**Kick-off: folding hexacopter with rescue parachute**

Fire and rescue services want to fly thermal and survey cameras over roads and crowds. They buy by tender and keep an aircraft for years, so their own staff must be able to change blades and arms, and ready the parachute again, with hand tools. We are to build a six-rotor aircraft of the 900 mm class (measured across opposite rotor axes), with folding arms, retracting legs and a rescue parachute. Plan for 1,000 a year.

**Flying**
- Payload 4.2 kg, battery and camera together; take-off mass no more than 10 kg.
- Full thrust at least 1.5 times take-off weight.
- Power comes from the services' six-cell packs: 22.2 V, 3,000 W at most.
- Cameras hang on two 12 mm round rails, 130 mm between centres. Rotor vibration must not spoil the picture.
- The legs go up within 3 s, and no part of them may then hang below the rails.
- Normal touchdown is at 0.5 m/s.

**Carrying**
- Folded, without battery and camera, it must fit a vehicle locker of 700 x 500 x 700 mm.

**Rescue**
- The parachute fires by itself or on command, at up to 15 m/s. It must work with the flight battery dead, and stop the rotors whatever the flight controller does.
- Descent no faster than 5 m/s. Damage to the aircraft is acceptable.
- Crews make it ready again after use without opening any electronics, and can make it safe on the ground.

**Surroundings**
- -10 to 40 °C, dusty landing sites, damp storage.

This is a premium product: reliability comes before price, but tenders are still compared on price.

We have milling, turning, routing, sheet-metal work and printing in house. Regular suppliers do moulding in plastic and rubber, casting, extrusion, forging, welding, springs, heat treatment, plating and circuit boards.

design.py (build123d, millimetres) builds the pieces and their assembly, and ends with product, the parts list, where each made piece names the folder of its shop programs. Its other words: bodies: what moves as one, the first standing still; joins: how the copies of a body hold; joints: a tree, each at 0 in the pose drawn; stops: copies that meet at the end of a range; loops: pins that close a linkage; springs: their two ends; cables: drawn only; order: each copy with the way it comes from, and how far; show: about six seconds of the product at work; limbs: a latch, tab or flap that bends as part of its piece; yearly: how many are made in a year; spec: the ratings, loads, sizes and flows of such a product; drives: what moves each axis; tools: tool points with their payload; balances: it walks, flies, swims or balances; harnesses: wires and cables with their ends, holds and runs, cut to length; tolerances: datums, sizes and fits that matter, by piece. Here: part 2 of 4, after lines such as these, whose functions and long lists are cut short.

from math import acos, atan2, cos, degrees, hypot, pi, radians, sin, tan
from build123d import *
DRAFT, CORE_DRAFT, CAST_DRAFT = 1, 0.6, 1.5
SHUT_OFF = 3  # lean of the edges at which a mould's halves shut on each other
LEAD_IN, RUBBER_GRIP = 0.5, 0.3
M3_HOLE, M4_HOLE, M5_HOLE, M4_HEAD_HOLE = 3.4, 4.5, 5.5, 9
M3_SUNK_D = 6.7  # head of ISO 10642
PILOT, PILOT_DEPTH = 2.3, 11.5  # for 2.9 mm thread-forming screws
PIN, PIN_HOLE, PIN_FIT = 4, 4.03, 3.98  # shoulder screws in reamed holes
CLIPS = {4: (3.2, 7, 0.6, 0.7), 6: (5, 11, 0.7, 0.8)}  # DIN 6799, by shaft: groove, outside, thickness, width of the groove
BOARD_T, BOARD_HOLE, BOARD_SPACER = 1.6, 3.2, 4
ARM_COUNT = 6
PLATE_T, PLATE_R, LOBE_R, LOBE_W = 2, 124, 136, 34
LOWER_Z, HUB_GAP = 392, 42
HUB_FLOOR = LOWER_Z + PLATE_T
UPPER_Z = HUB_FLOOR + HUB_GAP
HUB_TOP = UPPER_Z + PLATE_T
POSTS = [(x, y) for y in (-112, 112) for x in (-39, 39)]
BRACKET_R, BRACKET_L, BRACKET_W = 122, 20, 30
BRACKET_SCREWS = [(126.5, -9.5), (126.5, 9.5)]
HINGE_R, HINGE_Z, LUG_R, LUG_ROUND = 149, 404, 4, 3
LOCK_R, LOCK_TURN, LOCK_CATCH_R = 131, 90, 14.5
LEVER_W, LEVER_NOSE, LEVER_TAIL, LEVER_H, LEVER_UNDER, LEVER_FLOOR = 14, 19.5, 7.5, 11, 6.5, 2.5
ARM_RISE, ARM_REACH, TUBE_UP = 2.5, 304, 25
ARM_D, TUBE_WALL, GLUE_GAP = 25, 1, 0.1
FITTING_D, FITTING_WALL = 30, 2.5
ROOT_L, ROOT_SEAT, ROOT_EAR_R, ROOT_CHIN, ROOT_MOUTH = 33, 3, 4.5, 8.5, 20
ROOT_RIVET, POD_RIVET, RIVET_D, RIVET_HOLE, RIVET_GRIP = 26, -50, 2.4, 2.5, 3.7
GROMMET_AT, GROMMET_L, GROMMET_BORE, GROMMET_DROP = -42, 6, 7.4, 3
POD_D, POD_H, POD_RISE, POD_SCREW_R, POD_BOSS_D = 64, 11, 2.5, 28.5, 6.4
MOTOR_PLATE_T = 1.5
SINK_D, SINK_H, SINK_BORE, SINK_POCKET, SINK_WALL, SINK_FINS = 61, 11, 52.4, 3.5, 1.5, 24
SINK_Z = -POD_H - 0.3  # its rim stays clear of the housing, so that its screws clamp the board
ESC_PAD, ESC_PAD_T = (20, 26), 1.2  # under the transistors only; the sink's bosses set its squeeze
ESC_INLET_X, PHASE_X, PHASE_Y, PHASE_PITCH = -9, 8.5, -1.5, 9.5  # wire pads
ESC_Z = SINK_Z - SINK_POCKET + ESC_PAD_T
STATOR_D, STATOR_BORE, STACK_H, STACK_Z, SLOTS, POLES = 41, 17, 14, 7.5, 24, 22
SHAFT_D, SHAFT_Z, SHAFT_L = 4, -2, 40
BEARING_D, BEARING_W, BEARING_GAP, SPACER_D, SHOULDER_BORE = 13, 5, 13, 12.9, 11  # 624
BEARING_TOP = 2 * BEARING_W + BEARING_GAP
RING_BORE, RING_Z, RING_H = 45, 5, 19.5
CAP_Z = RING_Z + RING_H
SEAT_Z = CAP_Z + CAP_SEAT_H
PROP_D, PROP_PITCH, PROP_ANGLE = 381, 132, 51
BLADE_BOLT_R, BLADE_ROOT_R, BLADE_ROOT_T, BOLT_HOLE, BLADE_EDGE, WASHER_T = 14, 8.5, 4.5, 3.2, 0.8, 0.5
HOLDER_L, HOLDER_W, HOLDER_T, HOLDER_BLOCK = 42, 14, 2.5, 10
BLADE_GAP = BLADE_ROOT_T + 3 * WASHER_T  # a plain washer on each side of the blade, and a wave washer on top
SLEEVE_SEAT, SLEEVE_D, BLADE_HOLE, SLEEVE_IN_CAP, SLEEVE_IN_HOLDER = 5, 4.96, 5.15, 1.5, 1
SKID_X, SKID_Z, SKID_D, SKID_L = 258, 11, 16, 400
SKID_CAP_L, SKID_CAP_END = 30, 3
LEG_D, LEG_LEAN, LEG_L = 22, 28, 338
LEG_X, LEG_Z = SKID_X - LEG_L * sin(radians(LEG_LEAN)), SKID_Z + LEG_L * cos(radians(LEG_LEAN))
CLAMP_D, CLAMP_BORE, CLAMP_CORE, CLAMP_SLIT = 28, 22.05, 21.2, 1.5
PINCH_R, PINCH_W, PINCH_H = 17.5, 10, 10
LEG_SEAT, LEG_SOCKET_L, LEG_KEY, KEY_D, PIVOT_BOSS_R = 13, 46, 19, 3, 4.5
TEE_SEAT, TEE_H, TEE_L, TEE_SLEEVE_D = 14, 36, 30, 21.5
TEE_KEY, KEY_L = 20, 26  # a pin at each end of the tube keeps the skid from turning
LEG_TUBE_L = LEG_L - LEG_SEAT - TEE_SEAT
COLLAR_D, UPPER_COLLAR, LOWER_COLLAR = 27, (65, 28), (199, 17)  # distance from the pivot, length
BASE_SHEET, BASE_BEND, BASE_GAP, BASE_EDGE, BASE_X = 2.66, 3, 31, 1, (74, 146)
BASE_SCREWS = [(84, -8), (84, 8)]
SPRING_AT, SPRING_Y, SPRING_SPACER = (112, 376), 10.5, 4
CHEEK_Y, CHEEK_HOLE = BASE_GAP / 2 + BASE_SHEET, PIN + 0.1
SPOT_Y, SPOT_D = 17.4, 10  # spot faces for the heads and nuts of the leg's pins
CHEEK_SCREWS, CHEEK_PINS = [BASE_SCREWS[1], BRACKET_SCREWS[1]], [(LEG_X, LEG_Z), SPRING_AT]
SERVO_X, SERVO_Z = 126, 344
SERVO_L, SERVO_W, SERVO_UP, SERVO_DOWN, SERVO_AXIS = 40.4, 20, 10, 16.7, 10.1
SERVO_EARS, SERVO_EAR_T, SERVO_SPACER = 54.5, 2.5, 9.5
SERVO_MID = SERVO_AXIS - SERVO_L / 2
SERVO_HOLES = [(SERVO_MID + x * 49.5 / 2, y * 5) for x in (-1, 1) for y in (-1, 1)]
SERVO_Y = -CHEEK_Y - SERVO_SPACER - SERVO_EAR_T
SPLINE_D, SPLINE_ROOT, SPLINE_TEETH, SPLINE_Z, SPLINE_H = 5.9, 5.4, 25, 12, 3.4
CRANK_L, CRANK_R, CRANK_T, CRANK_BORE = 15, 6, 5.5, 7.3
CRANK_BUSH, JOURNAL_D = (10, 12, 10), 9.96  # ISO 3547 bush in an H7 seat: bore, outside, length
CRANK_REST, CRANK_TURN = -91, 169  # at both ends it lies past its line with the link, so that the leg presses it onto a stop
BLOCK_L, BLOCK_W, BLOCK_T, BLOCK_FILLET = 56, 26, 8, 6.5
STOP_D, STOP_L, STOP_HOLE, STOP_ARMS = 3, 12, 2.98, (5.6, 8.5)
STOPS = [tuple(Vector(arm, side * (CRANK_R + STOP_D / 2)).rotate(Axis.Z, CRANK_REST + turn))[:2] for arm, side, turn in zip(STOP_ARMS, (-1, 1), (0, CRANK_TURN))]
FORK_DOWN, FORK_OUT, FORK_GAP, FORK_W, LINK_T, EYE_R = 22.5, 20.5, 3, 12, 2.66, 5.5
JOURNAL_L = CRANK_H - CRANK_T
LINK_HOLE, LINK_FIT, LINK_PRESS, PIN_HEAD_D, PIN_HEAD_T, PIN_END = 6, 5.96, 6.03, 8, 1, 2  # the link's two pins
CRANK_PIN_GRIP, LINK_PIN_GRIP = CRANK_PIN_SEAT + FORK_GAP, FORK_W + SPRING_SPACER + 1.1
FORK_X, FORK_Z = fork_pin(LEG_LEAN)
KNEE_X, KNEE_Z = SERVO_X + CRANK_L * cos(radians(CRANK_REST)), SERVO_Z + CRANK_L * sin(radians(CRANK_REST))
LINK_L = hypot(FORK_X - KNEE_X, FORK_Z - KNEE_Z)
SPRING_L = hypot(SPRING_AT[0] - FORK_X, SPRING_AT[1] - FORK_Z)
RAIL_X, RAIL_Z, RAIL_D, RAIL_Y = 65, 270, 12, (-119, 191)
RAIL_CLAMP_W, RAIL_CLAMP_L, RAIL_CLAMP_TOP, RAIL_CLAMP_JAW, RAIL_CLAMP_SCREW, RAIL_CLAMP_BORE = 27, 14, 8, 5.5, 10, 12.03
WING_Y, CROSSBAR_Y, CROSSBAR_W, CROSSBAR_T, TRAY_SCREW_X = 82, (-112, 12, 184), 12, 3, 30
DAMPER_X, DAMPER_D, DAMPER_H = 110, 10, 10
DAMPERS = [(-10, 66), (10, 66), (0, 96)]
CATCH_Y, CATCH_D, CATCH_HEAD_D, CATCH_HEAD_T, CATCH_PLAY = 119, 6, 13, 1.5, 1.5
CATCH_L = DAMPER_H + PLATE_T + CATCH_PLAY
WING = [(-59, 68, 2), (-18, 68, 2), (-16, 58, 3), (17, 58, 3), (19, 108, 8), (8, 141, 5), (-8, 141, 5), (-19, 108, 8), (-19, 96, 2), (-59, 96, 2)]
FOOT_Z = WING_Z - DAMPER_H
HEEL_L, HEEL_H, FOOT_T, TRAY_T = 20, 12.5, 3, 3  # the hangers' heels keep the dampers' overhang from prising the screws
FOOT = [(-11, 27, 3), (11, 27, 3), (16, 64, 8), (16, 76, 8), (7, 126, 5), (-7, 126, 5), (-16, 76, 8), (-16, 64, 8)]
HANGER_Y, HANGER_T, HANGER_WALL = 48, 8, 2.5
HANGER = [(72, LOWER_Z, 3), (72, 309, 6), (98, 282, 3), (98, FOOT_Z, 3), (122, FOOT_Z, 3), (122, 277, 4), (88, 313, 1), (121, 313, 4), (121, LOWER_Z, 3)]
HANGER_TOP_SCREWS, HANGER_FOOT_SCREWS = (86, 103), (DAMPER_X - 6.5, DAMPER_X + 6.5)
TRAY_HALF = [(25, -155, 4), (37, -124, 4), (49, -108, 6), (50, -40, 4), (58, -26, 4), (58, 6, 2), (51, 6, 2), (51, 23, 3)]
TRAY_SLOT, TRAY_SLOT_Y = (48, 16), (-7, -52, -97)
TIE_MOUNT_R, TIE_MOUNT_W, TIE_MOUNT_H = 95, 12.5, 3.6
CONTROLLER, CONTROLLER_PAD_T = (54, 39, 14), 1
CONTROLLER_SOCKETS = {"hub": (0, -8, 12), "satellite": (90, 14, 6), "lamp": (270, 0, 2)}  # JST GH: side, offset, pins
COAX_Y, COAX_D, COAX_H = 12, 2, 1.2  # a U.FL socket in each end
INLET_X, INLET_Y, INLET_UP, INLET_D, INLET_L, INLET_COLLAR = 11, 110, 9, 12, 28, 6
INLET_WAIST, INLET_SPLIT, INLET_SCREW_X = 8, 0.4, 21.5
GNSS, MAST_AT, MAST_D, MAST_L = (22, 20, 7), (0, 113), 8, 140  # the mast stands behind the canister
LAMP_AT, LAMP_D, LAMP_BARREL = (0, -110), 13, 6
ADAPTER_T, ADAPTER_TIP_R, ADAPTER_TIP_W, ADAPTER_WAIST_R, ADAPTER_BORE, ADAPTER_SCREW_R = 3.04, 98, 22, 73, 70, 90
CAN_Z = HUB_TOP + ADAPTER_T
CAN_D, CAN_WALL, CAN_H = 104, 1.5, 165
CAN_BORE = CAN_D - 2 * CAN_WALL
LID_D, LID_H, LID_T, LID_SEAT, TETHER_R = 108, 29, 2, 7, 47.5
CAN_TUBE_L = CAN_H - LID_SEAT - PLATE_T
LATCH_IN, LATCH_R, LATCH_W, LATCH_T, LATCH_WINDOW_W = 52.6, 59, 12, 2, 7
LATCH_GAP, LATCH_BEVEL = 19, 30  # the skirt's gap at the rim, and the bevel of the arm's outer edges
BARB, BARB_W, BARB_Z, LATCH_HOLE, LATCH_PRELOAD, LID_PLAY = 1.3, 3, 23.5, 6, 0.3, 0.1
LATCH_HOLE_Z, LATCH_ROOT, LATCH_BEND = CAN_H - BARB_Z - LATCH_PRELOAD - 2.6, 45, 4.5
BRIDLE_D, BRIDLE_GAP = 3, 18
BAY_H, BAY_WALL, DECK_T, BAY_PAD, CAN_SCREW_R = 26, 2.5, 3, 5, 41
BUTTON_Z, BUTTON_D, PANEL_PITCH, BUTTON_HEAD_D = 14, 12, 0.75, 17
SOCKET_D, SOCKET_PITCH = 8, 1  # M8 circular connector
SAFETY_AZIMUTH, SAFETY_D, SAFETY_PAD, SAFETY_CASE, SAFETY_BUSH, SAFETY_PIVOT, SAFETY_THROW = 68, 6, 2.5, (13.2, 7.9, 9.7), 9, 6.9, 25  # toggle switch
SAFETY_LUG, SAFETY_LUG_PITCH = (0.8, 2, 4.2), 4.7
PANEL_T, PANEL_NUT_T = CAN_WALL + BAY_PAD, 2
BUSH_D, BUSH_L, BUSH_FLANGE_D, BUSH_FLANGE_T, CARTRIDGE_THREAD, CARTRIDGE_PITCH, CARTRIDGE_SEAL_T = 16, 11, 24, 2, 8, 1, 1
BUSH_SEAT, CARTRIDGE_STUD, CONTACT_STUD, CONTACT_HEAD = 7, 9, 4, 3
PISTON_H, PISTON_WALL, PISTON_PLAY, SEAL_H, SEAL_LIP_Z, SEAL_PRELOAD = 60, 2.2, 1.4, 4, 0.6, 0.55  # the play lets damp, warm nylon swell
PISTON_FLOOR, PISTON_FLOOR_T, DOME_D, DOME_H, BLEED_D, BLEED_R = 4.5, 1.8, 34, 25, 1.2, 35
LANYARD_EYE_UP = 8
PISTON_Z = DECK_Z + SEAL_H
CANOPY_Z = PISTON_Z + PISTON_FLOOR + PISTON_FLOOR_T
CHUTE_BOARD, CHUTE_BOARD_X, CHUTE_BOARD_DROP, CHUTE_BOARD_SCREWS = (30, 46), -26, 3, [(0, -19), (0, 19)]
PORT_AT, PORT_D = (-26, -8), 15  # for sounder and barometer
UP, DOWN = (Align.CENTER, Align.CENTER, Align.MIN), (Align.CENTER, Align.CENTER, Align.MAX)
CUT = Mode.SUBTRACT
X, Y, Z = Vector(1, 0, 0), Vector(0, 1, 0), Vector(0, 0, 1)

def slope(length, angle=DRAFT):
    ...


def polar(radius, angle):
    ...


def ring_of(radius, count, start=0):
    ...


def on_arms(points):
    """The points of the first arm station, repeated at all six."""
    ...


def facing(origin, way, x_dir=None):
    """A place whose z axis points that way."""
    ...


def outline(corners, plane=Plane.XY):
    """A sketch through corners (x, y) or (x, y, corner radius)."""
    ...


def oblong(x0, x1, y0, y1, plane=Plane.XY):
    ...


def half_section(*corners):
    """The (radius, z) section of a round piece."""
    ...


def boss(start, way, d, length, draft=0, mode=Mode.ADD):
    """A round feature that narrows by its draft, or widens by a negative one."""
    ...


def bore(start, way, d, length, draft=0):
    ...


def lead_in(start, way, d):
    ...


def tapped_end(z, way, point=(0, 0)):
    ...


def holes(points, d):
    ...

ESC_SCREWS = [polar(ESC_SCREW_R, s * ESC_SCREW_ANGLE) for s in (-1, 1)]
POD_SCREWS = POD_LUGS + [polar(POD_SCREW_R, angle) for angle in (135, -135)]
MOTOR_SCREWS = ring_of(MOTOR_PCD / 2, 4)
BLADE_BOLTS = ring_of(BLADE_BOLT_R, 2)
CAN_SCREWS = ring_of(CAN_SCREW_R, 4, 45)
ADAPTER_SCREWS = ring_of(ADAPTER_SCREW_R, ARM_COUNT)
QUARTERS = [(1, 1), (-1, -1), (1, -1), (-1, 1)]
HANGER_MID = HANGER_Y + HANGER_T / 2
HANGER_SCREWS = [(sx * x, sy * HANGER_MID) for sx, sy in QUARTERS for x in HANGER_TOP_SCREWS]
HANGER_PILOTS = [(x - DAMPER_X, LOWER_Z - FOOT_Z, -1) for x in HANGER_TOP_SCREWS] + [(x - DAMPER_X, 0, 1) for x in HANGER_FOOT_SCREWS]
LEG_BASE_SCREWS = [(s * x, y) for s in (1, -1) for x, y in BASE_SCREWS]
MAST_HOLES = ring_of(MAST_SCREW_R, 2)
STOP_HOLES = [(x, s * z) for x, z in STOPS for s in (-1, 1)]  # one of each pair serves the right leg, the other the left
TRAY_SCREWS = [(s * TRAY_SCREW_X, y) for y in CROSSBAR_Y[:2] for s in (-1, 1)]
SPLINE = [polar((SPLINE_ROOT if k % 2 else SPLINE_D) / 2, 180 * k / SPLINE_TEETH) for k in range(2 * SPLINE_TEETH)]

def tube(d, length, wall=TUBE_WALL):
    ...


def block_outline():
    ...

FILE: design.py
def make_crank_block():
    with BuildPart() as block:
        extrude(Plane((0, 0, 0), x_dir=X, z_dir=Y) * block_outline(), BLOCK_W / 2, both=True)
        bore((0, 0, 0), Z, CRANK_BUSH[1], BLOCK_T)
        for point in STOP_HOLES:
            bore(point, Z, STOP_HOLE, BLOCK_T)
        for point in SERVO_HOLES[:2]:
            tapped_end(0, Z, point)
            tapped_end(BASE_GAP, -Z, point)
        for point in SERVO_HOLES[2:]:
            bore(point, Z, 3, BLOCK_T)
    return block.part


def make_leg_link():
    with BuildPart() as link:
        with BuildSketch():
            SlotCenterPoint((LINK_L / 2, 0), (LINK_L, 0), 2 * EYE_R)
            holes([(0, 0), (LINK_L, 0)], LINK_HOLE)
        extrude(amount=LINK_T)
    return link.part


# x, z, diameter and half the length of the cross holes
LEG_SOCKET_HOLES = [(0, 0, PIN_HOLE, BASE_GAP / 2), (FORK_OUT, -FORK_DOWN, LINK_HOLE, FORK_W / 2), (-PINCH_R, PINCH_H / 2 - LEG_SOCKET_L, M3_HOLE, PINCH_W / 2), (0, -LEG_KEY, KEY_D, CLAMP_D / 2)]


def make_leg_socket(machined=True):
    """The pivot is y, the leg leaves along -z, the link's fork stands toward +x."""
    r, crown = CLAMP_D / 2 - 0.5, FITTING_WALL - LEG_SEAT
    pinch = PINCH_H / 2 - LEG_SOCKET_L
    with BuildPart() as socket:
        revolve(half_section((0, crown + 1), (r, crown, 1.5), (r, -LEG_SOCKET_L), (0, -LEG_SOCKET_L)), Axis.Z)
        half = BASE_GAP / 2 - 0.2
        revolve(outline([(0, -half), (PIVOT_BOSS_R, 0.1 - half), (PIVOT_BOSS_R, half - 0.1), (0, half)]), Axis.Y)
        extrude(oblong(-12, 12, crown - 1, 0, Plane.YZ), 2, both=True, taper=DRAFT)
        for y in (-8.5, 0, 8.5):  # ribs from the pivot boss to the cup
            for s in (-1, 1):
                loft([oblong(y - 1.6, y + 1.6, crown - 1, 3, Plane.YZ), oblong(y - 1.4, y + 1.4, crown - 1, crown + 1.5, Plane.YZ.offset(s * 8))])
        for s in (-1, 1):
            loft([oblong(s * (FORK_GAP / 2 + inset - 0.2), s * (FORK_W / 2 - inset + 0.15), -FORK_DOWN - high, -FORK_DOWN + high, Plane.YZ.offset(x))
                  for x, high, inset in ((10, 11, 0.12), (FORK_OUT + 3, EYE_R, 0.26), (FORK_OUT + EYE_R + 0.5, 2.5, 0.3))], ruled=True)
        extrude(oblong(-PINCH_W / 2 - 0.1, PINCH_W / 2 + 0.1, pinch - PINCH_H / 2 + 0.3, pinch + PINCH_H / 2, Plane.YZ.offset(-8)), 4 - PINCH_R, taper=CORE_DRAFT)
        extrude(oblong(-CLAMP_SLIT / 2 - 0.1, CLAMP_SLIT / 2 + 0.1, -LEG_SOCKET_L - 1, -FORK_DOWN, Plane.YZ.offset(-PINCH_R - 4)), 12, taper=CORE_DRAFT, mode=CUT)
        bore((0, 0, -LEG_SEAT), -Z, CLAMP_CORE, LEG_SOCKET_L - LEG_SEAT, -CORE_DRAFT)
        lead_in((0, 0, -LEG_SOCKET_L), Z, CLAMP_BORE)
        for way in (Y, -Y):
            bore((0, 0, 0), way, PIN - 0.8, half, -CORE_DRAFT)
        if machined:
            bore((0, 0, -LEG_SEAT), -Z, CLAMP_BORE, LEG_SOCKET_L)
            for x, z, d, _ in LEG_SOCKET_HOLES:
                bore((x, -BASE_GAP / 2, z), Y, d, BASE_GAP)
    return socket.part


def make_leg_tube():
    with BuildPart() as leg:
        tube(LEG_D, LEG_TUBE_L)
        bore((0, -LEG_D, LEG_TUBE_L + LEG_SEAT - LEG_KEY), Y, KEY_D + 0.1, 2 * LEG_D)
        bore((-LEG_D, 0, TEE_KEY - TEE_SEAT), X, KEY_D + 0.1, 2 * LEG_D)
    return leg.part


def collar(length):
    r, inner = COLLAR_D / 2, (LEG_D + GLUE_GAP) / 2
    with BuildPart() as ring:
        revolve(half_section((inner + slope(length, CORE_DRAFT), 0), (r, 0), (r - slope(length, CORE_DRAFT), length, 0.8), (inner, length)), Axis.Z)
    return ring.part


def make_upper_collar():
    return collar(UPPER_COLLAR[1])


def make_lower_collar():
    return collar(LOWER_COLLAR[1])


def tee_slit():
    with BuildPart() as slit:
        extrude(oblong(-CLAMP_SLIT / 2 - 0.1, CLAMP_SLIT / 2 + 0.1, 8, PINCH_R + 6, Plane.XY.offset(TEE_H)), -15, taper=CORE_DRAFT)
    return slit.part


def tee_core():
    with BuildPart() as core:
        boss((0, 0, TEE_SEAT), Z, CLAMP_CORE, TEE_H - TEE_SEAT, -CORE_DRAFT)
        boss((0, 0, TEE_H), -Z, CLAMP_BORE + 2 * LEAD_IN, 2 * LEAD_IN, 45)
        boss((0, 0, TEE_SEAT), -Z, LEG_D - 3, 3.5, 15)
    return core.part


def make_skid_tee(machined=True):
    """The skid runs along y, the leg stands along z."""
    r, pinch = CLAMP_D / 2, TEE_H - PINCH_H / 2
    with BuildPart() as tee:
        revolve(half_section((0, 0), (TEE_SLEEVE_D / 2 - 0.5, 0), (r, TEE_SEAT + 2, 10), (r, TEE_H), (0, TEE_H)), Axis.Z)
        boss((0, -TEE_L / 2, 0), Y, TEE_SLEEVE_D, TEE_L)
        extrude(outline([(9, pinch - PINCH_H / 2), (PINCH_R + 4, pinch - PINCH_H / 2, 3), (PINCH_R + 4, TEE_H - 0.3, 3), (9, TEE_H - 0.3)], Plane.YZ), PINCH_W / 2, both=True, taper=DRAFT)
        add(tee_core(), mode=CUT)
        add(tee_slit(), mode=CUT)
        for way in (Y, -Y):
            bore((0, 0, 0), way, SKID_D + GLUE_GAP, TEE_L / 2, -CORE_DRAFT)
        if machined:
            bore((0, 0, TEE_SEAT), Z, CLAMP_BORE, TEE_H)
            bore((-PINCH_W / 2, PINCH_R, pinch), X, M3_HOLE, PINCH_W)
            bore((-r, 0, TEE_KEY), X, KEY_D, CLAMP_D)
    return tee.part


def make_skid():
    with BuildPart() as skid:
        tube(SKID_D, SKID_L)
    return skid.part


def make_skid_cap():
    r, inner, deep = SKID_Z, SKID_D / 2 - RUBBER_GRIP, SKID_CAP_L - SKID_CAP_END
    with BuildPart() as cap:
        revolve(half_section((inner + LEAD_IN, 0), (r - 0.5, 0, 1), (r - 0.5, 6), (r - 1.5, 7), (r - 1.5, 9), (r, 11, 1), (r, SKID_CAP_L, 3), (0, SKID_CAP_L), (0, deep), (inner, deep), (inner, LEAD_IN)), Axis.Z)
    return cap.part


# ---------------------------------------------------------------- payload frame


def make_hanger_a():
    """Lies on its open side; x and y are the aircraft's x and z, counted from the middle of its foot."""
    shape = Pos(-DAMPER_X, -FOOT_Z) * outline(HANGER)
    with BuildSketch() as pockets:  # on the side toward the leg
        add(Pos(-DAMPER_X, -FOOT_Z) * outline([corner[:2] for corner in HANGER]))
        offset(amount=-HANGER_WALL, kind=Kind.INTERSECTION)
        with Locations(*[(x, y) for x, y, _ in HANGER_PILOTS]):
            Rectangle(6.4, 2 * PILOT_DEPTH + 3, mode=CUT)
        with Locations((0, 46.2), (0, 82)):
            Rectangle(2 * DAMPER_X, HANGER_WALL + 0.5, mode=CUT)
    with BuildPart() as heel:
        extrude(outline([(-1.5, 0), (1.5, 0), (1.1, -HEEL_L), (-1.1, -HEEL_L)], Plane.XZ), -HEEL_H)
        extrude(outline([(HEEL_H, 0), (HEEL_H, -HEEL_L), (HANGER_WALL, -HEEL_L)], Plane.YZ), HANGER_T, both=True, mode=CUT)
    with BuildPart() as hanger:
        extrude(shape, HANGER_T, taper=CORE_DRAFT)
        extrude(Plane.XY.offset(-1) * pockets.sketch, HANGER_T - HANGER_WALL + 1, taper=DRAFT, mode=CUT)
        for x, y, s in HANGER_PILOTS:
            with Locations(Pos(x, y) * Rot(0, 0, 90 - 90 * s)):
                add(heel.part)
            bore((x, y, HANGER_T / 2), Y * s, PILOT, PILOT_DEPTH, CORE_DRAFT)
    return hanger.part


def make_hanger_b():
    with BuildPart() as hanger:
        mirror(make_hanger_a(), Plane.YZ)
    return hanger.part


def make_damper_foot():
    with BuildPart() as foot:
        with BuildSketch():
            add(outline(FOOT))
            holes([*DAMPERS, (0, CATCH_Y), *[(x - DAMPER_X, HANGER_MID) for x in HANGER_FOOT_SCREWS]], M3_HOLE)
        extrude(amount=FOOT_T)
    return foot.part


def make_damper_plate():
    with BuildPart() as wing:
        with BuildSketch():
            add(outline(WING))
            holes([*DAMPERS, *[(RAIL_X - DAMPER_X + s * RAIL_CLAMP_SCREW, WING_Y) for s in (-1, 1)]], M3_HOLE)
            holes([(0, CATCH_Y)], CATCH_D + 2 * CATCH_PLAY)
        extrude(amount=PLATE_T)
    return wing.part


def make_catch_pin():
    """Its head catches the damper plate if the dampers tear."""
    r, head, top = CATCH_D / 2, CATCH_HEAD_D / 2, CATCH_L + CATCH_HEAD_T
    with BuildPart() as pin:
        revolve(half_section((0, 0), (r - 0.3, 0), (r, 0.3), (r, CATCH_L), (head, CATCH_L), (head, top), (0, top)), Axis.Z)
        tapped_end(0, Z)
    return pin.part


def rail_clamp_section(hole=RAIL_CLAMP_BORE):
    half = RAIL_CLAMP_W / 2
    with BuildSketch() as section:
        add(outline([(-half, RAIL_CLAMP_TOP, 1), (-half, -RAIL_CLAMP_JAW, 1), (-7, -RAIL_CLAMP_JAW, 1), (-3.5, -8.5, 3), (3.5, -8.5, 3), (7, -RAIL_CLAMP_JAW, 1), (half, -RAIL_CLAMP_JAW, 1), (half, RAIL_CLAMP_TOP, 1)]))
        Circle(hole / 2, mode=CUT)
    return section.sketch


def make_rail_clamp():
    with BuildPart() as clamp:
        extrude(rail_clamp_section(), RAIL_CLAMP_L / 2, both=True)
        extrude(oblong(0, RAIL_CLAMP_W, 0, CLAMP_SLIT), RAIL_CLAMP_L, both=True, mode=CUT)
        for s in (-1, 1):
            bore((s * RAIL_CLAMP_SCREW, RAIL_CLAMP_TOP, 0), -Y, 3, RAIL_CLAMP_TOP + RAIL_CLAMP_JAW)
        bore((RAIL_CLAMP_SCREW, RAIL_CLAMP_TOP, 0), -Y, M3_HOLE, RAIL_CLAMP_TOP - CLAMP_SLIT)
    return clamp.part


def make_rail():
    with BuildPart() as rail:
        tube(RAIL_D, RAIL_Y[1] - RAIL_Y[0])
    return rail.part


def make_rail_plug():
    r = RAIL_D / 2 - TUBE_WALL + RUBBER_GRIP
    with BuildPart() as plug:
        revolve(half_section((0, 2.5), (RAIL_D / 2, 2.5, 2), (RAIL_D / 2 + 0.1, 0), (r, 0), (r - 0.1, -7), (r - 0.7, -8), (3, -8), (2.8, 0), (0, 0)), Axis.Z)
    return plug.part


def make_crossbar():
    with BuildPart() as bar:
        with BuildSketch():
            RectangleRounded(2 * RAIL_X + RAIL_CLAMP_W + 3, CROSSBAR_W, 2)
            holes([(s * x, 0) for s in (-1, 1) for x in (TRAY_SCREW_X, RAIL_X - RAIL_CLAMP_SCREW, RAIL_X + RAIL_CLAMP_SCREW)], M3_HOLE)
        extrude(amount=CROSSBAR_T)
    return bar.part


def make_battery_tray():
    with BuildPart() as tray:
        with BuildSketch():
            add(outline(TRAY_HALF + [(-x, y, r) for x, y, r in TRAY_HALF[::-1]]))
            with Locations(*[(0, y) for y in TRAY_SLOT_Y]):
                RectangleRounded(*TRAY_SLOT, 3, mode=CUT)
        extrude(amount=TRAY_T)
        with Locations(*[(x, y, TRAY_T) for x, y in TRAY_SCREWS]):  # the screws lie flush under the battery
            CounterSinkHole(M3_HOLE / 2, M3_SUNK_D / 2, counter_sink_angle=90)
    return tray.part


# ---------------------------------------------------------------- parachute


def make_canister_adapter():
    corners = on_arms([(ADAPTER_TIP_R, -ADAPTER_TIP_W / 2), (ADAPTER_TIP_R, ADAPTER_TIP_W / 2), polar(ADAPTER_WAIST_R, 180 / ARM_COUNT)])
    with BuildPart() as adapter:
        with BuildSketch() as star:
            with BuildLine():
                for k in range(0, len(corners), 3):
                    Line(corners[k], corners[k + 1])
                    ThreePointArc(corners[k + 1], corners[k + 2], corners[(k + 3) % len(corners)])
            make_face()
            fillet(star.vertices(), 2)
            Circle(ADAPTER_BORE / 2, mode=CUT)
            holes(CAN_SCREWS, M4_HOLE)
            holes(ADAPTER_SCREWS, 3)
        extrude(amount=ADAPTER_T)
    return adapter.part


def make_canister_floor():
    with BuildPart() as floor:
        with BuildSketch():
            Circle(CAN_D / 2)
            holes(CAN_SCREWS, M4_HOLE)
            holes([PORT_AT, *[Vector(PORT_AT) + point for point in ring_of(PORT_D / 2 - 2, 6)]], 4)
        extrude(amount=PLATE_T)
    return floor.part


BAY_HOLES = [(270, BUTTON_D + 0.2), (90, SOCKET_D + 0.2), (SAFETY_AZIMUTH, SAFETY_D + 0.2)]
# direction, height and diameter of the holes in the canister's wall
CAN_HOLES = [(angle, BUTTON_Z, d) for angle, d in BAY_HOLES] + [(angle, LATCH_HOLE_Z, LATCH_HOLE) for angle in (0, 180)]


def make_canister_tube():
    with BuildPart() as can:
        tube(CAN_D, CAN_TUBE_L, CAN_WALL)
        for angle, z, d in CAN_HOLES:
            bore((0, 0, z - PLATE_T), polar(1, angle), d, CAN_D)
    return can.part


def make_canister_base(machined=True):
    """An upturned cup: its deck is the bulkhead, and the electronics hang under it."""
    r, under = (CAN_BORE - GLUE_GAP) / 2, BAY_H - DECK_T
    lean, ceiling = slope(BAY_H, CORE_DRAFT), Plane.XY.offset(under)
    with BuildPart() as base:
        revolve(half_section((r - BAY_WALL, 0), (r, 0), (r - lean, BAY_H, BAY_WALL), (0, BAY_H), (0, under), (r - BAY_WALL - lean, under, DECK_T / 2)), Axis.Z)
        boss((0, 0, under), -Z, BUSH_D + 5, BUSH_SEAT - DECK_T, DRAFT)
        for k, (x, y) in enumerate(CAN_SCREWS):
            turn = Rot(0, 0, 45 + 90 * k)
            boss((x, y, 0), Z, 9, under, -CORE_DRAFT)
            extrude(turn * oblong(CAN_SCREW_R, r - 1.5, -1.1, 1.1, ceiling), 1 - under, taper=CORE_DRAFT)
            extrude(turn * oblong(BUSH_D / 2 + 1, CAN_SCREW_R, -1, 1, ceiling), -2.5, taper=DRAFT)
            bore((x, y, 0), Z, 5, 6)
            bore((x, y, 6), Z, 4.6, under - 6, CORE_DRAFT)
        for angle, d in BAY_HOLES[:2]:  # seats for the nuts of button and socket
            extrude(Rot(0, 0, angle) * oblong(r - BAY_PAD, r - 2, -d / 2 - 2.5, d / 2 + 2.5, ceiling), 1 - under, taper=CORE_DRAFT)
        half = SAFETY_CASE[1] / 2 + 0.3  # a flat seat for the safety switch, between two ribs that keep it from turning
        extrude(Rot(0, 0, SAFETY_AZIMUTH) * oblong(r - BAY_PAD, r - 2, -half - 1.8, half + 1.8, ceiling), 1 - under, taper=CORE_DRAFT)
        extrude(Rot(0, 0, SAFETY_AZIMUTH) * oblong(r - 2 * BAY_PAD, CAN_BORE / 2 - SAFETY_PAD + 0.17, -half, half), under, taper=CORE_DRAFT, mode=CUT)
        for x, y in CHUTE_BOARD_SCREWS:
            boss((CHUTE_BOARD_X + x, y, under), -Z, 5, CHUTE_BOARD_DROP, DRAFT)
            bore((CHUTE_BOARD_X + x, y, under - CHUTE_BOARD_DROP), Z, 1.7, CHUTE_BOARD_DROP + 2)
        bore((0, 0, BAY_H - BUSH_SEAT), Z, BUSH_D + 0.05, BUSH_SEAT, -CORE_DRAFT)
        if machined:
            for angle, d in BAY_HOLES:
                bore((*polar(r - 7, angle), BUTTON_Z - PLATE_T), polar(1, angle), d, 8)
    return base.part


def make_cartridge_bush():
    r, inner, flange = BUSH_D / 2, CARTRIDGE_THREAD / 2, BUSH_FLANGE_D / 2
    with BuildPart() as bush:
        revolve(half_section((inner, -BUSH_L), (r - LEAD_IN, -BUSH_L), (r, LEAD_IN - BUSH_L), (r, 0), (flange, 0), (flange, BUSH_FLANGE_T), (inner, BUSH_FLANGE_T)), Axis.Z)
    return bush.part


def piston_underside():
    """The room under the piston's floor and dome, which the gas fills first."""
    r, dome, top = (CAN_BORE - PISTON_PLAY) / 2 - PISTON_WALL, DOME_D / 2 - PISTON_FLOOR_T, DOME_H - PISTON_FLOOR_T
    with BuildPart() as room:
        revolve(half_section((0, 0), (r, 0), (r - slope(PISTON_FLOOR, CORE_DRAFT), PISTON_FLOOR, 1), (dome + 1, PISTON_FLOOR, 2), (dome, top, 2), (0, top)), Axis.Z)
    return room.part


def make_piston():
    """A cup round the foot of the canopy, too long to cock in the tube. Its dome covers the cartridge."""
    r, dome, floor, lean = (CAN_BORE - PISTON_PLAY) / 2, DOME_D / 2, PISTON_FLOOR + PISTON_FLOOR_T, slope(PISTON_H, CORE_DRAFT)
    with BuildPart() as piston:
        revolve(half_section((0, 0), (r, 0), (r - lean, PISTON_H), (r - lean - 1.1, PISTON_H), (r - PISTON_WALL - 0.1, floor, 1), (dome + 1, floor, 1), (dome, DOME_H, 3.5), (0, DOME_H)), Axis.Z)
        add(piston_underside(), mode=CUT)
        bore((0, 0, DOME_H), -Z, BOLT_HOLE, PISTON_FLOOR_T)
        bore((BLEED_R, 0, PISTON_FLOOR), Z, BLEED_D, PISTON_FLOOR_T)  # lets the air out as the piston is pushed home; a firing loses a hundredth through it
    return piston.part


def make_piston_seal():
    """A cup under the piston's skirt; the gas spreads its lip against the tube."""
    r, lip = (CAN_BORE - PISTON_PLAY) / 2, CAN_BORE / 2 + SEAL_PRELOAD
    spigot = r - PISTON_WALL - GLUE_GAP / 2
    with BuildPart() as seal:
        revolve(half_section((spigot - 2, 0), (spigot - 0.5, 0), (spigot - 0.2, 2.5), (r - 0.8, 2.5), (lip - 0.8, 0.3), (lip, SEAL_LIP_Z), (r, SEAL_H), (spigot, SEAL_H),
                             (spigot - 0.05, 2 * SEAL_H - LEAD_IN), (spigot - LEAD_IN, 2 * SEAL_H), (spigot - 1.7, 2 * SEAL_H)), Axis.Z)
    return seal.part


def latch_window():
    """The opening in the lid's top through which the back of a barb is moulded."""
    with BuildPart() as window:
        loft([oblong(CAN_BORE / 2 - 2.5, LATCH_IN + 0.6, -LATCH_WINDOW_W / 2, LATCH_WINDOW_W / 2),
              oblong(CAN_BORE / 2 - 1, LATCH_IN + 0.3, 1 - LATCH_WINDOW_W / 2, LATCH_WINDOW_W / 2 - 1, Plane.XY.offset(-BARB_Z - BARB))])
    return window.part


def latch_section(z):
    """The latch arm at that height of the lid. Its bevels widen upward, and carry the parting line."""
    lean, parting = slope(-z, CORE_DRAFT), LATCH_IN + LATCH_T - slope(LID_H + z, SHUT_OFF)
    back, face, half = LATCH_IN + lean, LATCH_IN + LATCH_T + lean, LATCH_W / 2 - lean
    side = [(back, half), (parting, half), (face, half - slope(face - parting, LATCH_BEVEL))]
    return outline(side + [(x, -y) for x, y in side[::-1]], Plane.XY.offset(z))


def skirt_gap(width, high, reach=LATCH_R):
    with BuildPart() as gap:
        extrude(oblong(LATCH_ROOT - 2, reach, -width / 2, width / 2, Plane.XY.offset(-LID_H)), high, taper=SHUT_OFF)
    return gap.part


def make_lid():
    r, inner, seat, tip, half = LID_D / 2, CAN_D / 2 + 0.4, CAN_BORE / 2, CAN_D / 2 - BARB, LATCH_W / 2
    lean, rim = slope(LID_H, CORE_DRAFT), Plane.XY.offset(-LID_H)
    root, crest, centred = LATCH_IN + 1, -BARB_Z - BARB, (CAN_D + LID_PLAY) / 2
    with BuildPart() as latch:
        loft([latch_section(-LID_H), latch_section(0)])
        extrude(oblong(LATCH_ROOT - 1, LATCH_IN + 0.4, -half + 0.1, half - 0.1), -LID_T)  # the neck on which it bends
        for s in (-1, 1):  # finger ribs
            extrude(oblong(root, LATCH_R + lean, s * (half - 2.8), s * (half - 0.4), rim), LID_H, taper=CORE_DRAFT)
        add(latch_window(), mode=CUT)
        # the barb's back is one 45 degree ramp up to the arm, so that it cannot hook the tube in a firing
        extrude(outline([(root, crest + root - tip), (tip, crest), (tip, crest - 0.5), (LATCH_IN + lean, -LID_H), (root, -LID_H)], Plane.XZ), BARB_W / 2, both=True)
    with BuildPart() as rib:  # centres the lid on the tube
        extrude(outline([(centred, -LID_SEAT), (centred + slope(12, CORE_DRAFT), -LID_SEAT - 12), (inner + 0.5, -LID_SEAT - 18), (inner + 0.5, -LID_SEAT)], Plane.XZ), 1, both=True)
    with BuildPart() as lid:
        revolve(half_section((0, 0), (r - lean, 0, 1), (r, -LID_H), (inner + lean, -LID_H), (inner, -LID_SEAT), (seat + 0.1, -LID_SEAT), (seat, -LID_T, LID_T / 2), (0, -LID_T)), Axis.Z)
        for turn, width, high in ((0, LATCH_GAP, LID_H), (180, LATCH_GAP, LID_H), (90, BRIDLE_GAP, LID_H - LID_T)):  # gaps for the latches, and for the bridle at the back
            add(Rot(0, 0, turn) * skirt_gap(width, high), mode=CUT)
        with PolarLocations(0, 2):
            add(latch.part)
        with PolarLocations(0, 4, 45):
            add(rib.part)
        for x, y in ring_of(TETHER_R, 2, 90):  # for its tether
            bore((x, y, 0), -Z, 2.5, LID_T)
    return lid.part


# ---------------------------------------------------------------- bought parts

BUTTON_HEADS = {3: (5.7, 1.65, 2), 4: (7.6, 2.2, 2.5)}  # ISO 7380: head, height, key
TAPPING_HEADS = {2.2: (4.2, 1.8), 2.9: (5.5, 2.4)}
LOCK_NUTS = {3: (5.5, 2.4, 4), 5: (8, 4.7, 6.2)}  # ISO 10511: flats, hexagon height, height


def hexagon(flats, z):
    with BuildSketch(Plane.XY.offset(z)) as sketch:
        RegularPolygon(flats / 2, 6, major_radius=False)
    return sketch.sketch


def make_button_screw(d, length):
    head, high, key = BUTTON_HEADS[d]
    with BuildPart() as screw:
        revolve(half_section((0, -length), (d / 2 - 0.3, -length), (d / 2, 0.3 - length), (d / 2, 0), (head / 2, 0), (head / 2, 0.25), (0.36 * head, high, high), (0, high)), Axis.Z)
        extrude(hexagon(key, high), -0.6 * high, mode=CUT)
    return screw.part


def make_sunk_screw(length):
    head = M3_SUNK_D / 2
    with BuildPart() as screw:
        revolve(half_section((0, -length), (1.2, -length), (1.5, 0.3 - length), (1.5, 1.5 - head), (head, 0), (0, 0)), Axis.Z)
        extrude(hexagon(2, 0), -1.2, mode=CUT)
    return screw.part


def make_tapping_screw(d, length):
    head, high = TAPPING_HEADS[d]
    with BuildPart() as screw:
        revolve(half_section((0, -length), (0.1 * d, -length), (d / 2, 0.8 * d - length), (d / 2, 0), (head / 2, 0), (head / 2, high, high / 2), (0, high)), Axis.Z)
        with Locations((0, 0, high)):
            Box(d, 0.6, high, mode=CUT)
            Box(0.6, d, high, mode=CUT)
    return screw.part


def make_shoulder_screw(shoulder, threaded):
    """The shoulder stands on z = 0, with its M3 below it."""
    with BuildPart() as screw:
        revolve(half_section((0, -threaded), (1.2, -threaded), (1.5, 0.3 - threaded), (1.5, 0), (PIN_FIT / 2, 0), (PIN_FIT / 2, shoulder),
                             (3.5, shoulder), (3.5, shoulder + 2.7), (3.2, shoulder + 3), (0, shoulder + 3)), Axis.Z)
        extrude(hexagon(2, shoulder + 3), -1.5, mode=CUT)
    return screw.part


def make_lock_nut(d):
    flats, body, high = LOCK_NUTS[d]
    with BuildPart() as nut:
        extrude(hexagon(flats, 0), body)
        boss((0, 0, body), Z, 0.95 * flats, high - body, 15)
        bore((0, 0, 0), Z, d, high)
    return nut.part


def make_ring(inside, outside, high):
    """Washers, spacers and bearing rings."""
    with BuildPart() as ring:
        tube(outside, high, (outside - inside) / 2)
    return ring.part


def make_wave_washer(inside, outside, thickness, high):
    """Three waves, at its working height."""
    wave = (high - thickness) / 2
    rims = [Edge.make_spline([(*polar(d / 2, angle), wave + wave * cos(radians(3 * angle))) for angle in range(0, 360, 10)], periodic=True) for d in (inside, outside)]
    with BuildPart() as washer:
        extrude(Face.make_surface_from_curves(*rims), amount=thickness, dir=Z)
    return washer.part


def make_stop_pin():
    with BuildPart() as pin:
        Cylinder(STOP_D / 2, STOP_L, align=UP)
        chamfer(pin.edges().filter_by(GeomType.CIRCLE), 0.3)
    return pin.part


def make_tie_mount():
    with BuildPart() as mount:
        add(make_case(TIE_MOUNT_W, TIE_MOUNT_W, 1, 1))
        Box(6, 4, TIE_MOUNT_H, align=UP)
        with Locations((0, 0, 1)):
            Box(3.2, 4, 1.4, align=UP, mode=CUT)
    return mount.part


def make_standoff():
    with BuildPart() as standoff:
        extrude(hexagon(5.5, 0), BOARD_SPACER)
        Hole(1.5)
    return standoff.part


def make_insert():
    with BuildPart() as insert:
        Cylinder(2.5, 6, align=DOWN)
        Hole(2)
    return insert.part


def make_clip(d):
    groove, outside, thickness, _ = CLIPS[d]
    with BuildPart() as clip:
        tube(outside, thickness, (outside - groove) / 2)
        extrude(outline([(0, -0.41 * groove), (d, -groove / 2), (d, groove / 2), (0, 0.41 * groove)]), thickness, mode=CUT)
    return clip.part

def make_rivet():
    r = RIVET_D / 2
    with BuildPart() as rivet:
        revolve(half_section((0.7, 0.9), (1.7, 0.8), (2.5, 0.3), (2.5, 0), (r, 0), (r, -RIVET_GRIP), (1.8, -RIVET_GRIP), (1.8, -RIVET_GRIP - 1), (r, -RIVET_GRIP - 2), (0.7, -RIVET_GRIP - 2)), Axis.Z)
    return rivet.part


def make_stator():
    with BuildPart() as stator:
        with BuildSketch():
            Circle(STATOR_D / 2)
            with PolarLocations(STATOR_D / 2, SLOTS, 180 / SLOTS):
                Rectangle(15, 1, mode=CUT)
        extrude(amount=STACK_H)
        with BuildSketch(Plane.XY.offset(-2.5)):  # the coils' heads
            with PolarLocations(16, SLOTS):
                Rectangle(6.4, 2.2)
        extrude(amount=STACK_H + 5)
        Hole(STATOR_BORE / 2)
        bore((0, 0, 0), Z, STATOR_BORE + 1, 1, 45)
    return stator.part


def make_magnet_set():
    with BuildPart() as magnets:
        with BuildSketch():
            Circle(RING_BORE / 2 - 0.03)
            Circle(STATOR_D / 2 + 0.3, mode=CUT)
            with PolarLocations(STATOR_D / 2, POLES):
                Rectangle(3.2, 1, mode=CUT)
        extrude(amount=STACK_H)
    return magnets.part


def make_servo_case():
    with BuildPart() as case:
        with BuildSketch(Plane.XY.offset(-SERVO_DOWN)):
            with Locations((SERVO_MID, 0)):
                RectangleRounded(SERVO_L, SERVO_W, 1)
        extrude(amount=SERVO_DOWN + SERVO_UP)
        with BuildSketch():
            with Locations((SERVO_MID, 0)):
                RectangleRounded(SERVO_EARS, SERVO_W, 1.6)
            holes(SERVO_HOLES, 4.4)
        extrude(amount=SERVO_EAR_T)
        boss((0, 0, SERVO_UP), Z, 13, 1.6)
        boss((-8, 0, SERVO_UP), Z, 10, 1.6)
        bore((0, 0, SERVO_UP - 0.4), Z, SPLINE_D + 0.1, 2)
    return case.part


def make_servo_output():
    with BuildPart() as output:
        boss((0, 0, SERVO_UP - 0.4), Z, SPLINE_D, SPLINE_Z - SERVO_UP + 0.4)
        extrude(outline(SPLINE, Plane.XY.offset(SPLINE_Z)), SPLINE_H)
        bore((0, 0, SPLINE_Z + SPLINE_H), -Z, 3, 5.3)
    return output.part


def make_leg_spring():
    """The middles of its two loops are z = 0 and its fitted length."""
    wire, outside, neck = 0.9, 8, 6.5
    with BuildPart() as spring:
        boss((0, 0, neck), Z, outside, SPRING_L - 2 * neck)
        bore((0, 0, neck + wire), Z, outside - 2 * wire, SPRING_L - 2 * neck - 2 * wire)
        for z, way, pin in ((0, Z, LINK_HOLE), (SPRING_L, -Z, PIN)):
            loop = (pin + wire) / 2
            with Locations(facing((0, 0, z), Y, X)):
                Torus(loop, wire / 2)
            boss(Vector(0, 0, z) + way * loop, way, wire - 0.1, neck + wire / 2 - loop)
    return spring.part


def make_damper():
    r = DAMPER_D / 2
    with BuildPart() as damper:
        revolve(half_section((0, 0), (r, 0), (r, 2), (r - 1, DAMPER_H / 2, 4), (r, DAMPER_H - 2), (r, DAMPER_H), (0, DAMPER_H)), Axis.Z)
        bore((0, 0, 0), Z, 3, 4)
        bore((0, 0, DAMPER_H), -Z, 3, 4)
    return damper.part


def make_case(length, width, height, corner=2):
    with BuildPart() as case:
        with BuildSketch():
            RectangleRounded(length, width, corner)
        extrude(amount=height)
    return case.part


def controller_socket(name):
    """The middle of its mouth, with z pointing out."""
    side, offset, _ = CONTROLLER_SOCKETS[name]
    return Rot(0, 0, side) * facing((CONTROLLER[side // 90 % 2] / 2, offset, CONTROLLER[2] / 2), X, Y)


def coax_socket(side):
    """The foot of a U.FL socket, with z pointing out."""
    return facing((side * CONTROLLER[0] / 2, COAX_Y, CONTROLLER[2] / 2), X * side, Y)


def make_flight_controller():
    with BuildPart() as controller:
        add(make_case(*CONTROLLER))
        for name, (_, _, pins) in CONTROLLER_SOCKETS.items():
            with Locations(controller_socket(name)):
                Box(1.25 * pins + 1.5, 4.4, 3.2, align=DOWN, mode=CUT)
        with Locations(coax_socket(1), coax_socket(-1)):
            Cylinder(COAX_D / 2, COAX_H, align=UP)
    return controller.part


def make_satellite_receiver():
    with BuildPart() as receiver:
        add(make_case(*GNSS))
        for point in MAST_HOLES:
            bore(point, Z, 3, 4.5)
    return receiver.part


def make_controller_pad():
    return make_case(CONTROLLER[0] - 4, CONTROLLER[1] - 4, CONTROLLER_PAD_T)


def make_battery_socket(contact):
    """The middle of its waist is z = 0."""
    r, waist = INLET_D / 2, INLET_WAIST / 2
    back = -waist - INLET_COLLAR
    with BuildPart() as socket:
        revolve(half_section((0, back), (r + 1, back, 1), (r + 1, -waist), (r, -waist), (r, waist), (r + 1, waist), (r + 1, back + INLET_L), (contact / 2, back + INLET_L), (contact / 2, 2), (0, 2)), Axis.Z)
    return socket.part


def make_status_lamp():
    with BuildPart() as lamp:
        revolve(half_section((0, -4), (LAMP_BARREL / 2, -4), (LAMP_BARREL / 2, 0), (LAMP_D / 2, 0), (LAMP_D / 2, 6, 5), (0, 6)), Axis.Z)
    return lamp.part


def make_eye_bolt(d, length, up):
    wire = 0.85 + d / 4
    with BuildPart() as eye:
        Cylinder(d / 2, length, align=DOWN)
        Cylinder(d + 1, 2.5, align=UP)
        with Locations(facing((0, 0, up), X, Y)):
            Torus(up - wire - 0.6, wire)
    return eye.part


def make_safety_switch():
    """Its case seats behind the panel on z = 0."""
    with BuildPart() as switch:
        Box(*SAFETY_CASE, align=DOWN)
        Cylinder(SAFETY_D / 2, SAFETY_BUSH, align=UP)
        bore((0, 0, SAFETY_PIVOT - 2.4), Z, 4.4, SAFETY_BUSH)
        with Locations(*[(k * SAFETY_LUG_PITCH, 0, -SAFETY_CASE[2]) for k in (-1, 0, 1)]):
            Box(*SAFETY_LUG, align=DOWN)
    return switch.part


def make_safety_lever():
    with BuildPart() as lever:
        with Locations(Pos(0, 0, SAFETY_PIVOT) * Rot(0, SAFETY_THROW / 2, 0)):
            Sphere(2.15)
            Cone(1, 1.5, 12.5, align=UP)
    return lever.part


def make_igniter_contact():
    """Two sprung pins, which meet the centre and the ring on the end of the cartridge's stud."""
    reach = BUSH_L + BUSH_FLANGE_T + CARTRIDGE_SEAL_T - CARTRIDGE_STUD
    with BuildPart() as contact:
        extrude(hexagon(11, 0), -CONTACT_HEAD)
        Cylinder(CARTRIDGE_THREAD / 2, CONTACT_STUD, align=UP)
        for x in (0, 2.5):
            boss((x, 0, 0), Z, 1, reach)
    return contact.part


def make_button_body():
    r = BUTTON_HEAD_D / 2
    with BuildPart() as body:
        revolve(half_section((0, -16), (5, -16), (5, -10), (BUTTON_D / 2, -10), (BUTTON_D / 2, 0), (r, 0), (r, 1.2), (r - 0.8, 2), (4.6, 2), (4.6, -3), (0, -3)), Axis.Z)
    return body.part


def make_button_cap():
    with BuildPart() as cap:
        revolve(half_section((0, -1.5), (4.55, -1.5), (4.55, 1.7, 0.4), (0, 1.7)), Axis.Z)
    return cap.part


def make_signal_socket():  # M8 circular connector
    with BuildPart() as socket:
        Cylinder(SOCKET_D / 2, 10, align=DOWN)
        extrude(hexagon(11, 0), 3)
        Cylinder(SOCKET_D / 2, 10, align=UP)
    return socket.part


def make_panel_nut(d):
    r, lead, flats = d / 2, 0.2 * PANEL_PITCH, d + 2
    with BuildPart() as nut:
        revolve(half_section((r + lead, 0), (0.58 * flats, 0), (0.58 * flats, PANEL_NUT_T - 0.052 * flats), (0.49 * flats, PANEL_NUT_T), (r + lead, PANEL_NUT_T), (r, PANEL_NUT_T - lead), (r, lead)), Axis.Z)
        extrude(hexagon(flats, 0), PANEL_NUT_T, mode=Mode.INTERSECT)
    return nut.part


def make_signal_plug():
    """Angled: the cable leaves along x."""
    with BuildPart() as plug:
        revolve(half_section((SOCKET_D / 2, 3.5), (5.5, 3.5), (5.5, 13), (4.8, 13), (4.8, 33, 2), (0, 33), (0, 11), (SOCKET_D / 2, 11)), Axis.Z)
        boss((0, 0, 27), X, 7, 11, 3)
    return plug.part


def make_gas_cartridge():
    with BuildPart() as cartridge:
        revolve(half_section((0, -9), (CARTRIDGE_THREAD / 2, -9), (CARTRIDGE_THREAD / 2, 0), (10, 0), (10, 16, 2), (0, 16)), Axis.Z)
        extrude(hexagon(21, 0), 5)
        for angle in range(0, 360, 60):  # gas ports
            bore((*polar(8, angle), 10), polar(1, angle), 2.5, 3)
    return cartridge.part


def make_canopy():
    """As packed, with its lines: its foot fills the piston, round the dome and the lanyard's eye."""
    r, high = CAN_BORE / 2 - 0.5, CAN_H - LID_T - CANOPY_Z - 0.2
    foot, rim, dome, crown = r - PISTON_WALL - 0.5, PISTON_Z + PISTON_H + 1 - CANOPY_Z, DOME_D / 2 + 2, PISTON_Z + DOME_H + 1 - CANOPY_Z
    eye = crown + 2 * LANYARD_EYE_UP
    with BuildPart() as pack:
        revolve(half_section((dome, 0, 2), (foot, 0, 4), (foot, rim), (r, rim + 6), (r, high, 8), (0, high), (0, eye), (LANYARD_EYE_UP, eye), (dome, crown)), Axis.Z)
    return pack.part


# ---------------------------------------------------------------- where the copies stand

FLIP = Rot(180, 0, 0)
SIDES = (1, -1)
STATIONS = [Rot(0, 0, 360 * k / ARM_COUNT) for k in range(ARM_COUNT)]
ARMS = [s * Pos(HINGE_R, 0, HINGE_Z) * Rot(0, -ARM_RISE, 0) for s in STATIONS]
PODS = [a * Pos(ARM_REACH, 0, TUBE_UP + POD_RISE) for a in ARMS]
MOTORS = [p * Pos(0, 0, MOTOR_PLATE_T) for p in PODS]
ROTORS = [m * Rot(0, 0, PROP_ANGLE) for m in MOTORS]
BLADE_SEATS = [Rot(0, 0, a) * Pos(BLADE_BOLT_R, 0, SEAT_Z + WASHER_T + BLADE_ROOT_T / 2) for a in (0, 180)]
LEGS = [s * Pos(LEG_X, 0, LEG_Z) * Rot(0, -LEG_LEAN, 0) for s in STATIONS[::3]]
TEES = [Pos(s * SKID_X, 0, SKID_Z) * Rot(0, -s * LEG_LEAN, 0) for s in SIDES]
SERVOS = [facing((s * SERVO_X, SERVO_Y, SERVO_Z), Y, X * s) for s in SIDES]
CRANKS = [servo * Rot(0, 0, -s * CRANK_REST) for s, servo in zip(SIDES, SERVOS)]
FEET = [Pos(sx * DAMPER_X, 0, FOOT_Z) * Rot(0, 0, 90 - 90 * sy) for sx, sy in QUARTERS]
HANGERS = [facing((sx * DAMPER_X, sy * HANGER_Y, FOOT_Z), Y * sy, X * -sy) for sx, sy in QUARTERS]
CLAMPED = sorted([(y, CROSSBAR_T) for y in CROSSBAR_Y] + [(s * WING_Y, PLATE_T) for s in SIDES])  # along a rail: y, and the thickness of what lies on the clamp
CLAMPS = [facing((s * RAIL_X, y, RAIL_Z), Y * -s, X * s) for s in SIDES for y, _ in CLAMPED]
INLET = Pos(0, INLET_Y, HUB_FLOOR + INLET_UP)
CAN = Pos(0, 0, CAN_Z)


def at(frames, *places):
    return [frame * place for frame in frames for place in places]


def standing(points, z):
    return [Pos(x, y, z) for x, y in points]


def hanging(points, z):
    return [Pos(x, y, z) * FLIP for x, y in points]


def on_canister(angle):
    return CAN * facing((*polar(CAN_D / 2, angle), BUTTON_Z), polar(1, angle), -Z)


def across(points, y, way=Y):
    """Pins along y through these (x, z) of the right leg, and of the left one."""
    return [facing((s * x, y, z), way) for s in SIDES for x, z in points]


PLACES = {
    "Lower plate": [Pos(0, 0, LOWER_Z)],
    "Upper plate": [Pos(0, 0, UPPER_Z)],
    "Hinge bracket": at(STATIONS, Pos(BRACKET_R, 0, HUB_FLOOR)),
    "Post": standing(POSTS, HUB_FLOOR),
    "Lower screw": at(STATIONS[1:3] + STATIONS[4:], *hanging(BRACKET_SCREWS, LOWER_Z)) + hanging(POSTS, LOWER_Z),
    "Upper screw": standing(on_arms(BRACKET_SCREWS) + POSTS, HUB_TOP),
    "Lock lever": at(STATIONS, Pos(LOCK_R, 0, HUB_TOP)),
    "Lock spring": at(STATIONS, Pos(LOCK_R, 0, HUB_TOP + LEVER_FLOOR)),
    "Lock screw": at(STATIONS, Pos(LOCK_R, 0, UPPER_Z)),
    "Hinge screw": at(STATIONS, facing((HINGE_R, -BRACKET_W / 2, HINGE_Z), Y)),
    "Hinge nut": at(STATIONS, facing((HINGE_R, -BRACKET_W / 2, HINGE_Z), -Y)),
    "Arm root": ARMS,
    "Arm tube": at(ARMS, facing((ROOT_SEAT, 0, TUBE_UP), X, -Z)),
    "Arm grommet": at(PODS, facing((GROMMET_AT + GROMMET_L / 2, 0, -POD_RISE), -X, -Z)),
    "Motor housing": PODS,
    "Rivet": at(ARMS, *[facing((ROOT_RIVET, s * FITTING_D / 2, TUBE_UP), Y * s) for s in SIDES], *[facing((ARM_REACH + POD_RIVET, 0, TUBE_UP + s * FITTING_D / 2), Z * s) for s in SIDES]),
    "Motor plate": PODS,
    "Heat sink": at(PODS, Pos(0, 0, SINK_Z)),
    "Thermal pad": at(PODS, Pos(PHASE_X, PHASE_Y, ESC_Z - ESC_PAD_T)),
    "Speed controller": at(PODS, Pos(0, 0, ESC_Z)),
    "Heat sink screw": at(PODS, *hanging(ESC_SCREWS, ESC_Z - ESC_PAD_T - SINK_WALL)),
    "Pod screw": at(PODS, *standing(POD_SCREWS, MOTOR_PLATE_T)),
    "Motor screw": at(PODS, *hanging(MOTOR_SCREWS, 0)),
    "Motor base": MOTORS,
    "Stator": at(MOTORS, Pos(0, 0, STACK_Z)),
    "Bearing outer ring": at(MOTORS, Pos(0, 0, BEARING_W + BEARING_GAP), Pos()),
    "Bearing inner ring": at(MOTORS, Pos(0, 0, BEARING_W + BEARING_GAP), Pos()),
    "Bearing spacer": at(MOTORS, Pos(0, 0, BEARING_W)),
    "Motor shaft": at(ROTORS, Pos(0, 0, SHAFT_Z)),
    "Shaft clip": at(ROTORS, Pos(0, 0, -CLIPS[SHAFT_D][2]), Pos(0, 0, SEAT_Z)),
    "Bearing wave washer": at(ROTORS, Pos(0, 0, BEARING_TOP)),
    "Rotor ring": at(ROTORS, Pos(0, 0, RING_Z)),
    "Magnet set": at(ROTORS, Pos(0, 0, STACK_Z)),
    "Bell cap": at(ROTORS, Pos(0, 0, CAP_Z)),
    "Blade holder": at(ROTORS, Pos(0, 0, SEAT_Z)),
    "Blade sleeve": at(ROTORS, *standing(BLADE_BOLTS, SEAT_Z - SLEEVE_IN_CAP)),
    "Blade washer": at(ROTORS, *standing(BLADE_BOLTS, SEAT_Z), *standing(BLADE_BOLTS, SEAT_Z + WASHER_T + BLADE_ROOT_T)),
    "Blade wave washer": at(ROTORS, *standing(BLADE_BOLTS, SEAT_Z + BLADE_GAP - WASHER_T)),
    "Blade bolt": at(ROTORS, *standing(BLADE_BOLTS, SEAT_Z + BLADE_GAP + HOLDER_T)),
    "Blade CCW": at(ROTORS[::2], *BLADE_SEATS),
    "Blade CW": at(ROTORS[1::2], *BLADE_SEATS),
    "Leg cheek A": at(STATIONS[::3], Pos(0, 0, LOWER_Z)),
    "Leg cheek B": at(STATIONS[::3], Pos(0, 0, LOWER_Z)),
    "Leg base screw": at(STATIONS[::3], *hanging(BASE_SCREWS + BRACKET_SCREWS, LOWER_Z - BASE_SHEET)),
    "Leg base nut": standing(LEG_BASE_SCREWS, HUB_FLOOR),
    "Servo case": SERVOS,
    "Servo output": CRANKS,
    "Servo washer": at(SERVOS, *hanging(SERVO_HOLES, 0)),
    "Servo screw": at(SERVOS, *hanging(SERVO_HOLES, -WASHER_T)),
    "Servo spacer": at(SERVOS, *standing(SERVO_HOLES, SERVO_EAR_T)),
    "Crank block": at(SERVOS, Pos(0, 0, -BASE_GAP / 2 - SERVO_Y)),
    "Block screw": at(SERVOS, *standing(SERVO_HOLES[:2], CHEEK_Y - SERVO_Y)),
    "Crank bush": across([(SERVO_X, SERVO_Z)], BLOCK_T - BASE_GAP / 2, -Y),
    "Stop pin": across([(SERVO_X + x, SERVO_Z + z) for x, z in STOPS], 0.5 - BASE_GAP / 2),
    "Servo crank": at(CRANKS, Pos(0, 0, SPLINE_Z)),
    "Crank washer": at(CRANKS, Pos(0, 0, SPLINE_Z + SPLINE_H)),
    "Crank screw": at(CRANKS, Pos(0, 0, SPLINE_Z + SPLINE_H + WASHER_T)),
    "Crank pin": at(CRANKS, Pos(CRANK_L, 0, SPLINE_Z + JOURNAL_L + PIN_HEAD_T)),
    "Crank clip": at(CRANKS, Pos(CRANK_L, 0, SPLINE_Z + JOURNAL_L + PIN_HEAD_T + CRANK_PIN_GRIP)),
    "Leg link": [facing((s * KNEE_X, -LINK_T / 2, KNEE_Z), Y, (s * (FORK_X - KNEE_X), 0, FORK_Z - KNEE_Z)) for s in SIDES],
    "Spring spacer": across([(FORK_X, FORK_Z)], FORK_W / 2),
    "Link pin": across([(FORK_X, FORK_Z)], -FORK_W / 2),
    "Link clip": [facing((s * FORK_X, LINK_PIN_GRIP - FORK_W / 2, FORK_Z), Y, X * -s) for s in SIDES],
    "Leg pin": across(CHEEK_PINS, -SPOT_Y),
    "Leg pin nut": across(CHEEK_PINS, -SPOT_Y, -Y),
    "Leg spring": [Pos(s * FORK_X, SPRING_Y, FORK_Z) * Rot(0, s * degrees(atan2(SPRING_AT[0] - FORK_X, SPRING_AT[1] - FORK_Z)), 0) for s in SIDES],
    "Leg socket": LEGS,
    "Leg key": [p for leg, tee in zip(LEGS, TEES) for p in (leg * facing((0, -KEY_L / 2, -LEG_KEY), Y), tee * facing((-KEY_L / 2, 0, TEE_KEY), X))],
    "Leg tube": at(LEGS, Pos(0, 0, TEE_SEAT - LEG_L)),
    "Upper collar": at(LEGS, Pos(0, 0, -sum(UPPER_COLLAR))),
    "Lower collar": at(LEGS, Pos(0, 0, -sum(LOWER_COLLAR))),
    "Skid tee": TEES,
    "Pinch screw": [p for leg, tee in zip(LEGS, TEES) for p in (leg * facing((-PINCH_R, PINCH_W / 2, PINCH_H / 2 - LEG_SOCKET_L), Y), tee * facing((PINCH_W / 2, PINCH_R, TEE_H - PINCH_H / 2), X))],
    "Pinch nut": [p for leg, tee in zip(LEGS, TEES) for p in (leg * facing((-PINCH_R, -PINCH_W / 2, PINCH_H / 2 - LEG_SOCKET_L), -Y, Z), tee * facing((-PINCH_W / 2, PINCH_R, TEE_H - PINCH_H / 2), -X, Z))],
    "Skid": at(TEES, facing((0, -SKID_L / 2, 0), Y)),
    "Skid cap": at(TEES, *[facing((0, s * (SKID_L / 2 + SKID_CAP_END - SKID_CAP_L), 0), Y * s) for s in SIDES]),
    "Hanger A": HANGERS[2:],
    "Hanger B": HANGERS[:2],
    "Hanger screw": standing(HANGER_SCREWS, HUB_FLOOR),
    "Damper foot": at(FEET, Pos(0, 0, -FOOT_T)),
    "Foot screw": at(FEET, *hanging([(x - DAMPER_X, HANGER_MID) for x in HANGER_FOOT_SCREWS], -FOOT_T)),
    "Damper": at(FEET, *standing(DAMPERS, 0)),
    "Lower damper screw": at(FEET, *hanging(DAMPERS, -FOOT_T)),
    "Upper damper screw": at(FEET, *standing(DAMPERS, DAMPER_H + PLATE_T)),
    "Catch pin": at(FEET, Pos(0, CATCH_Y, 0)),
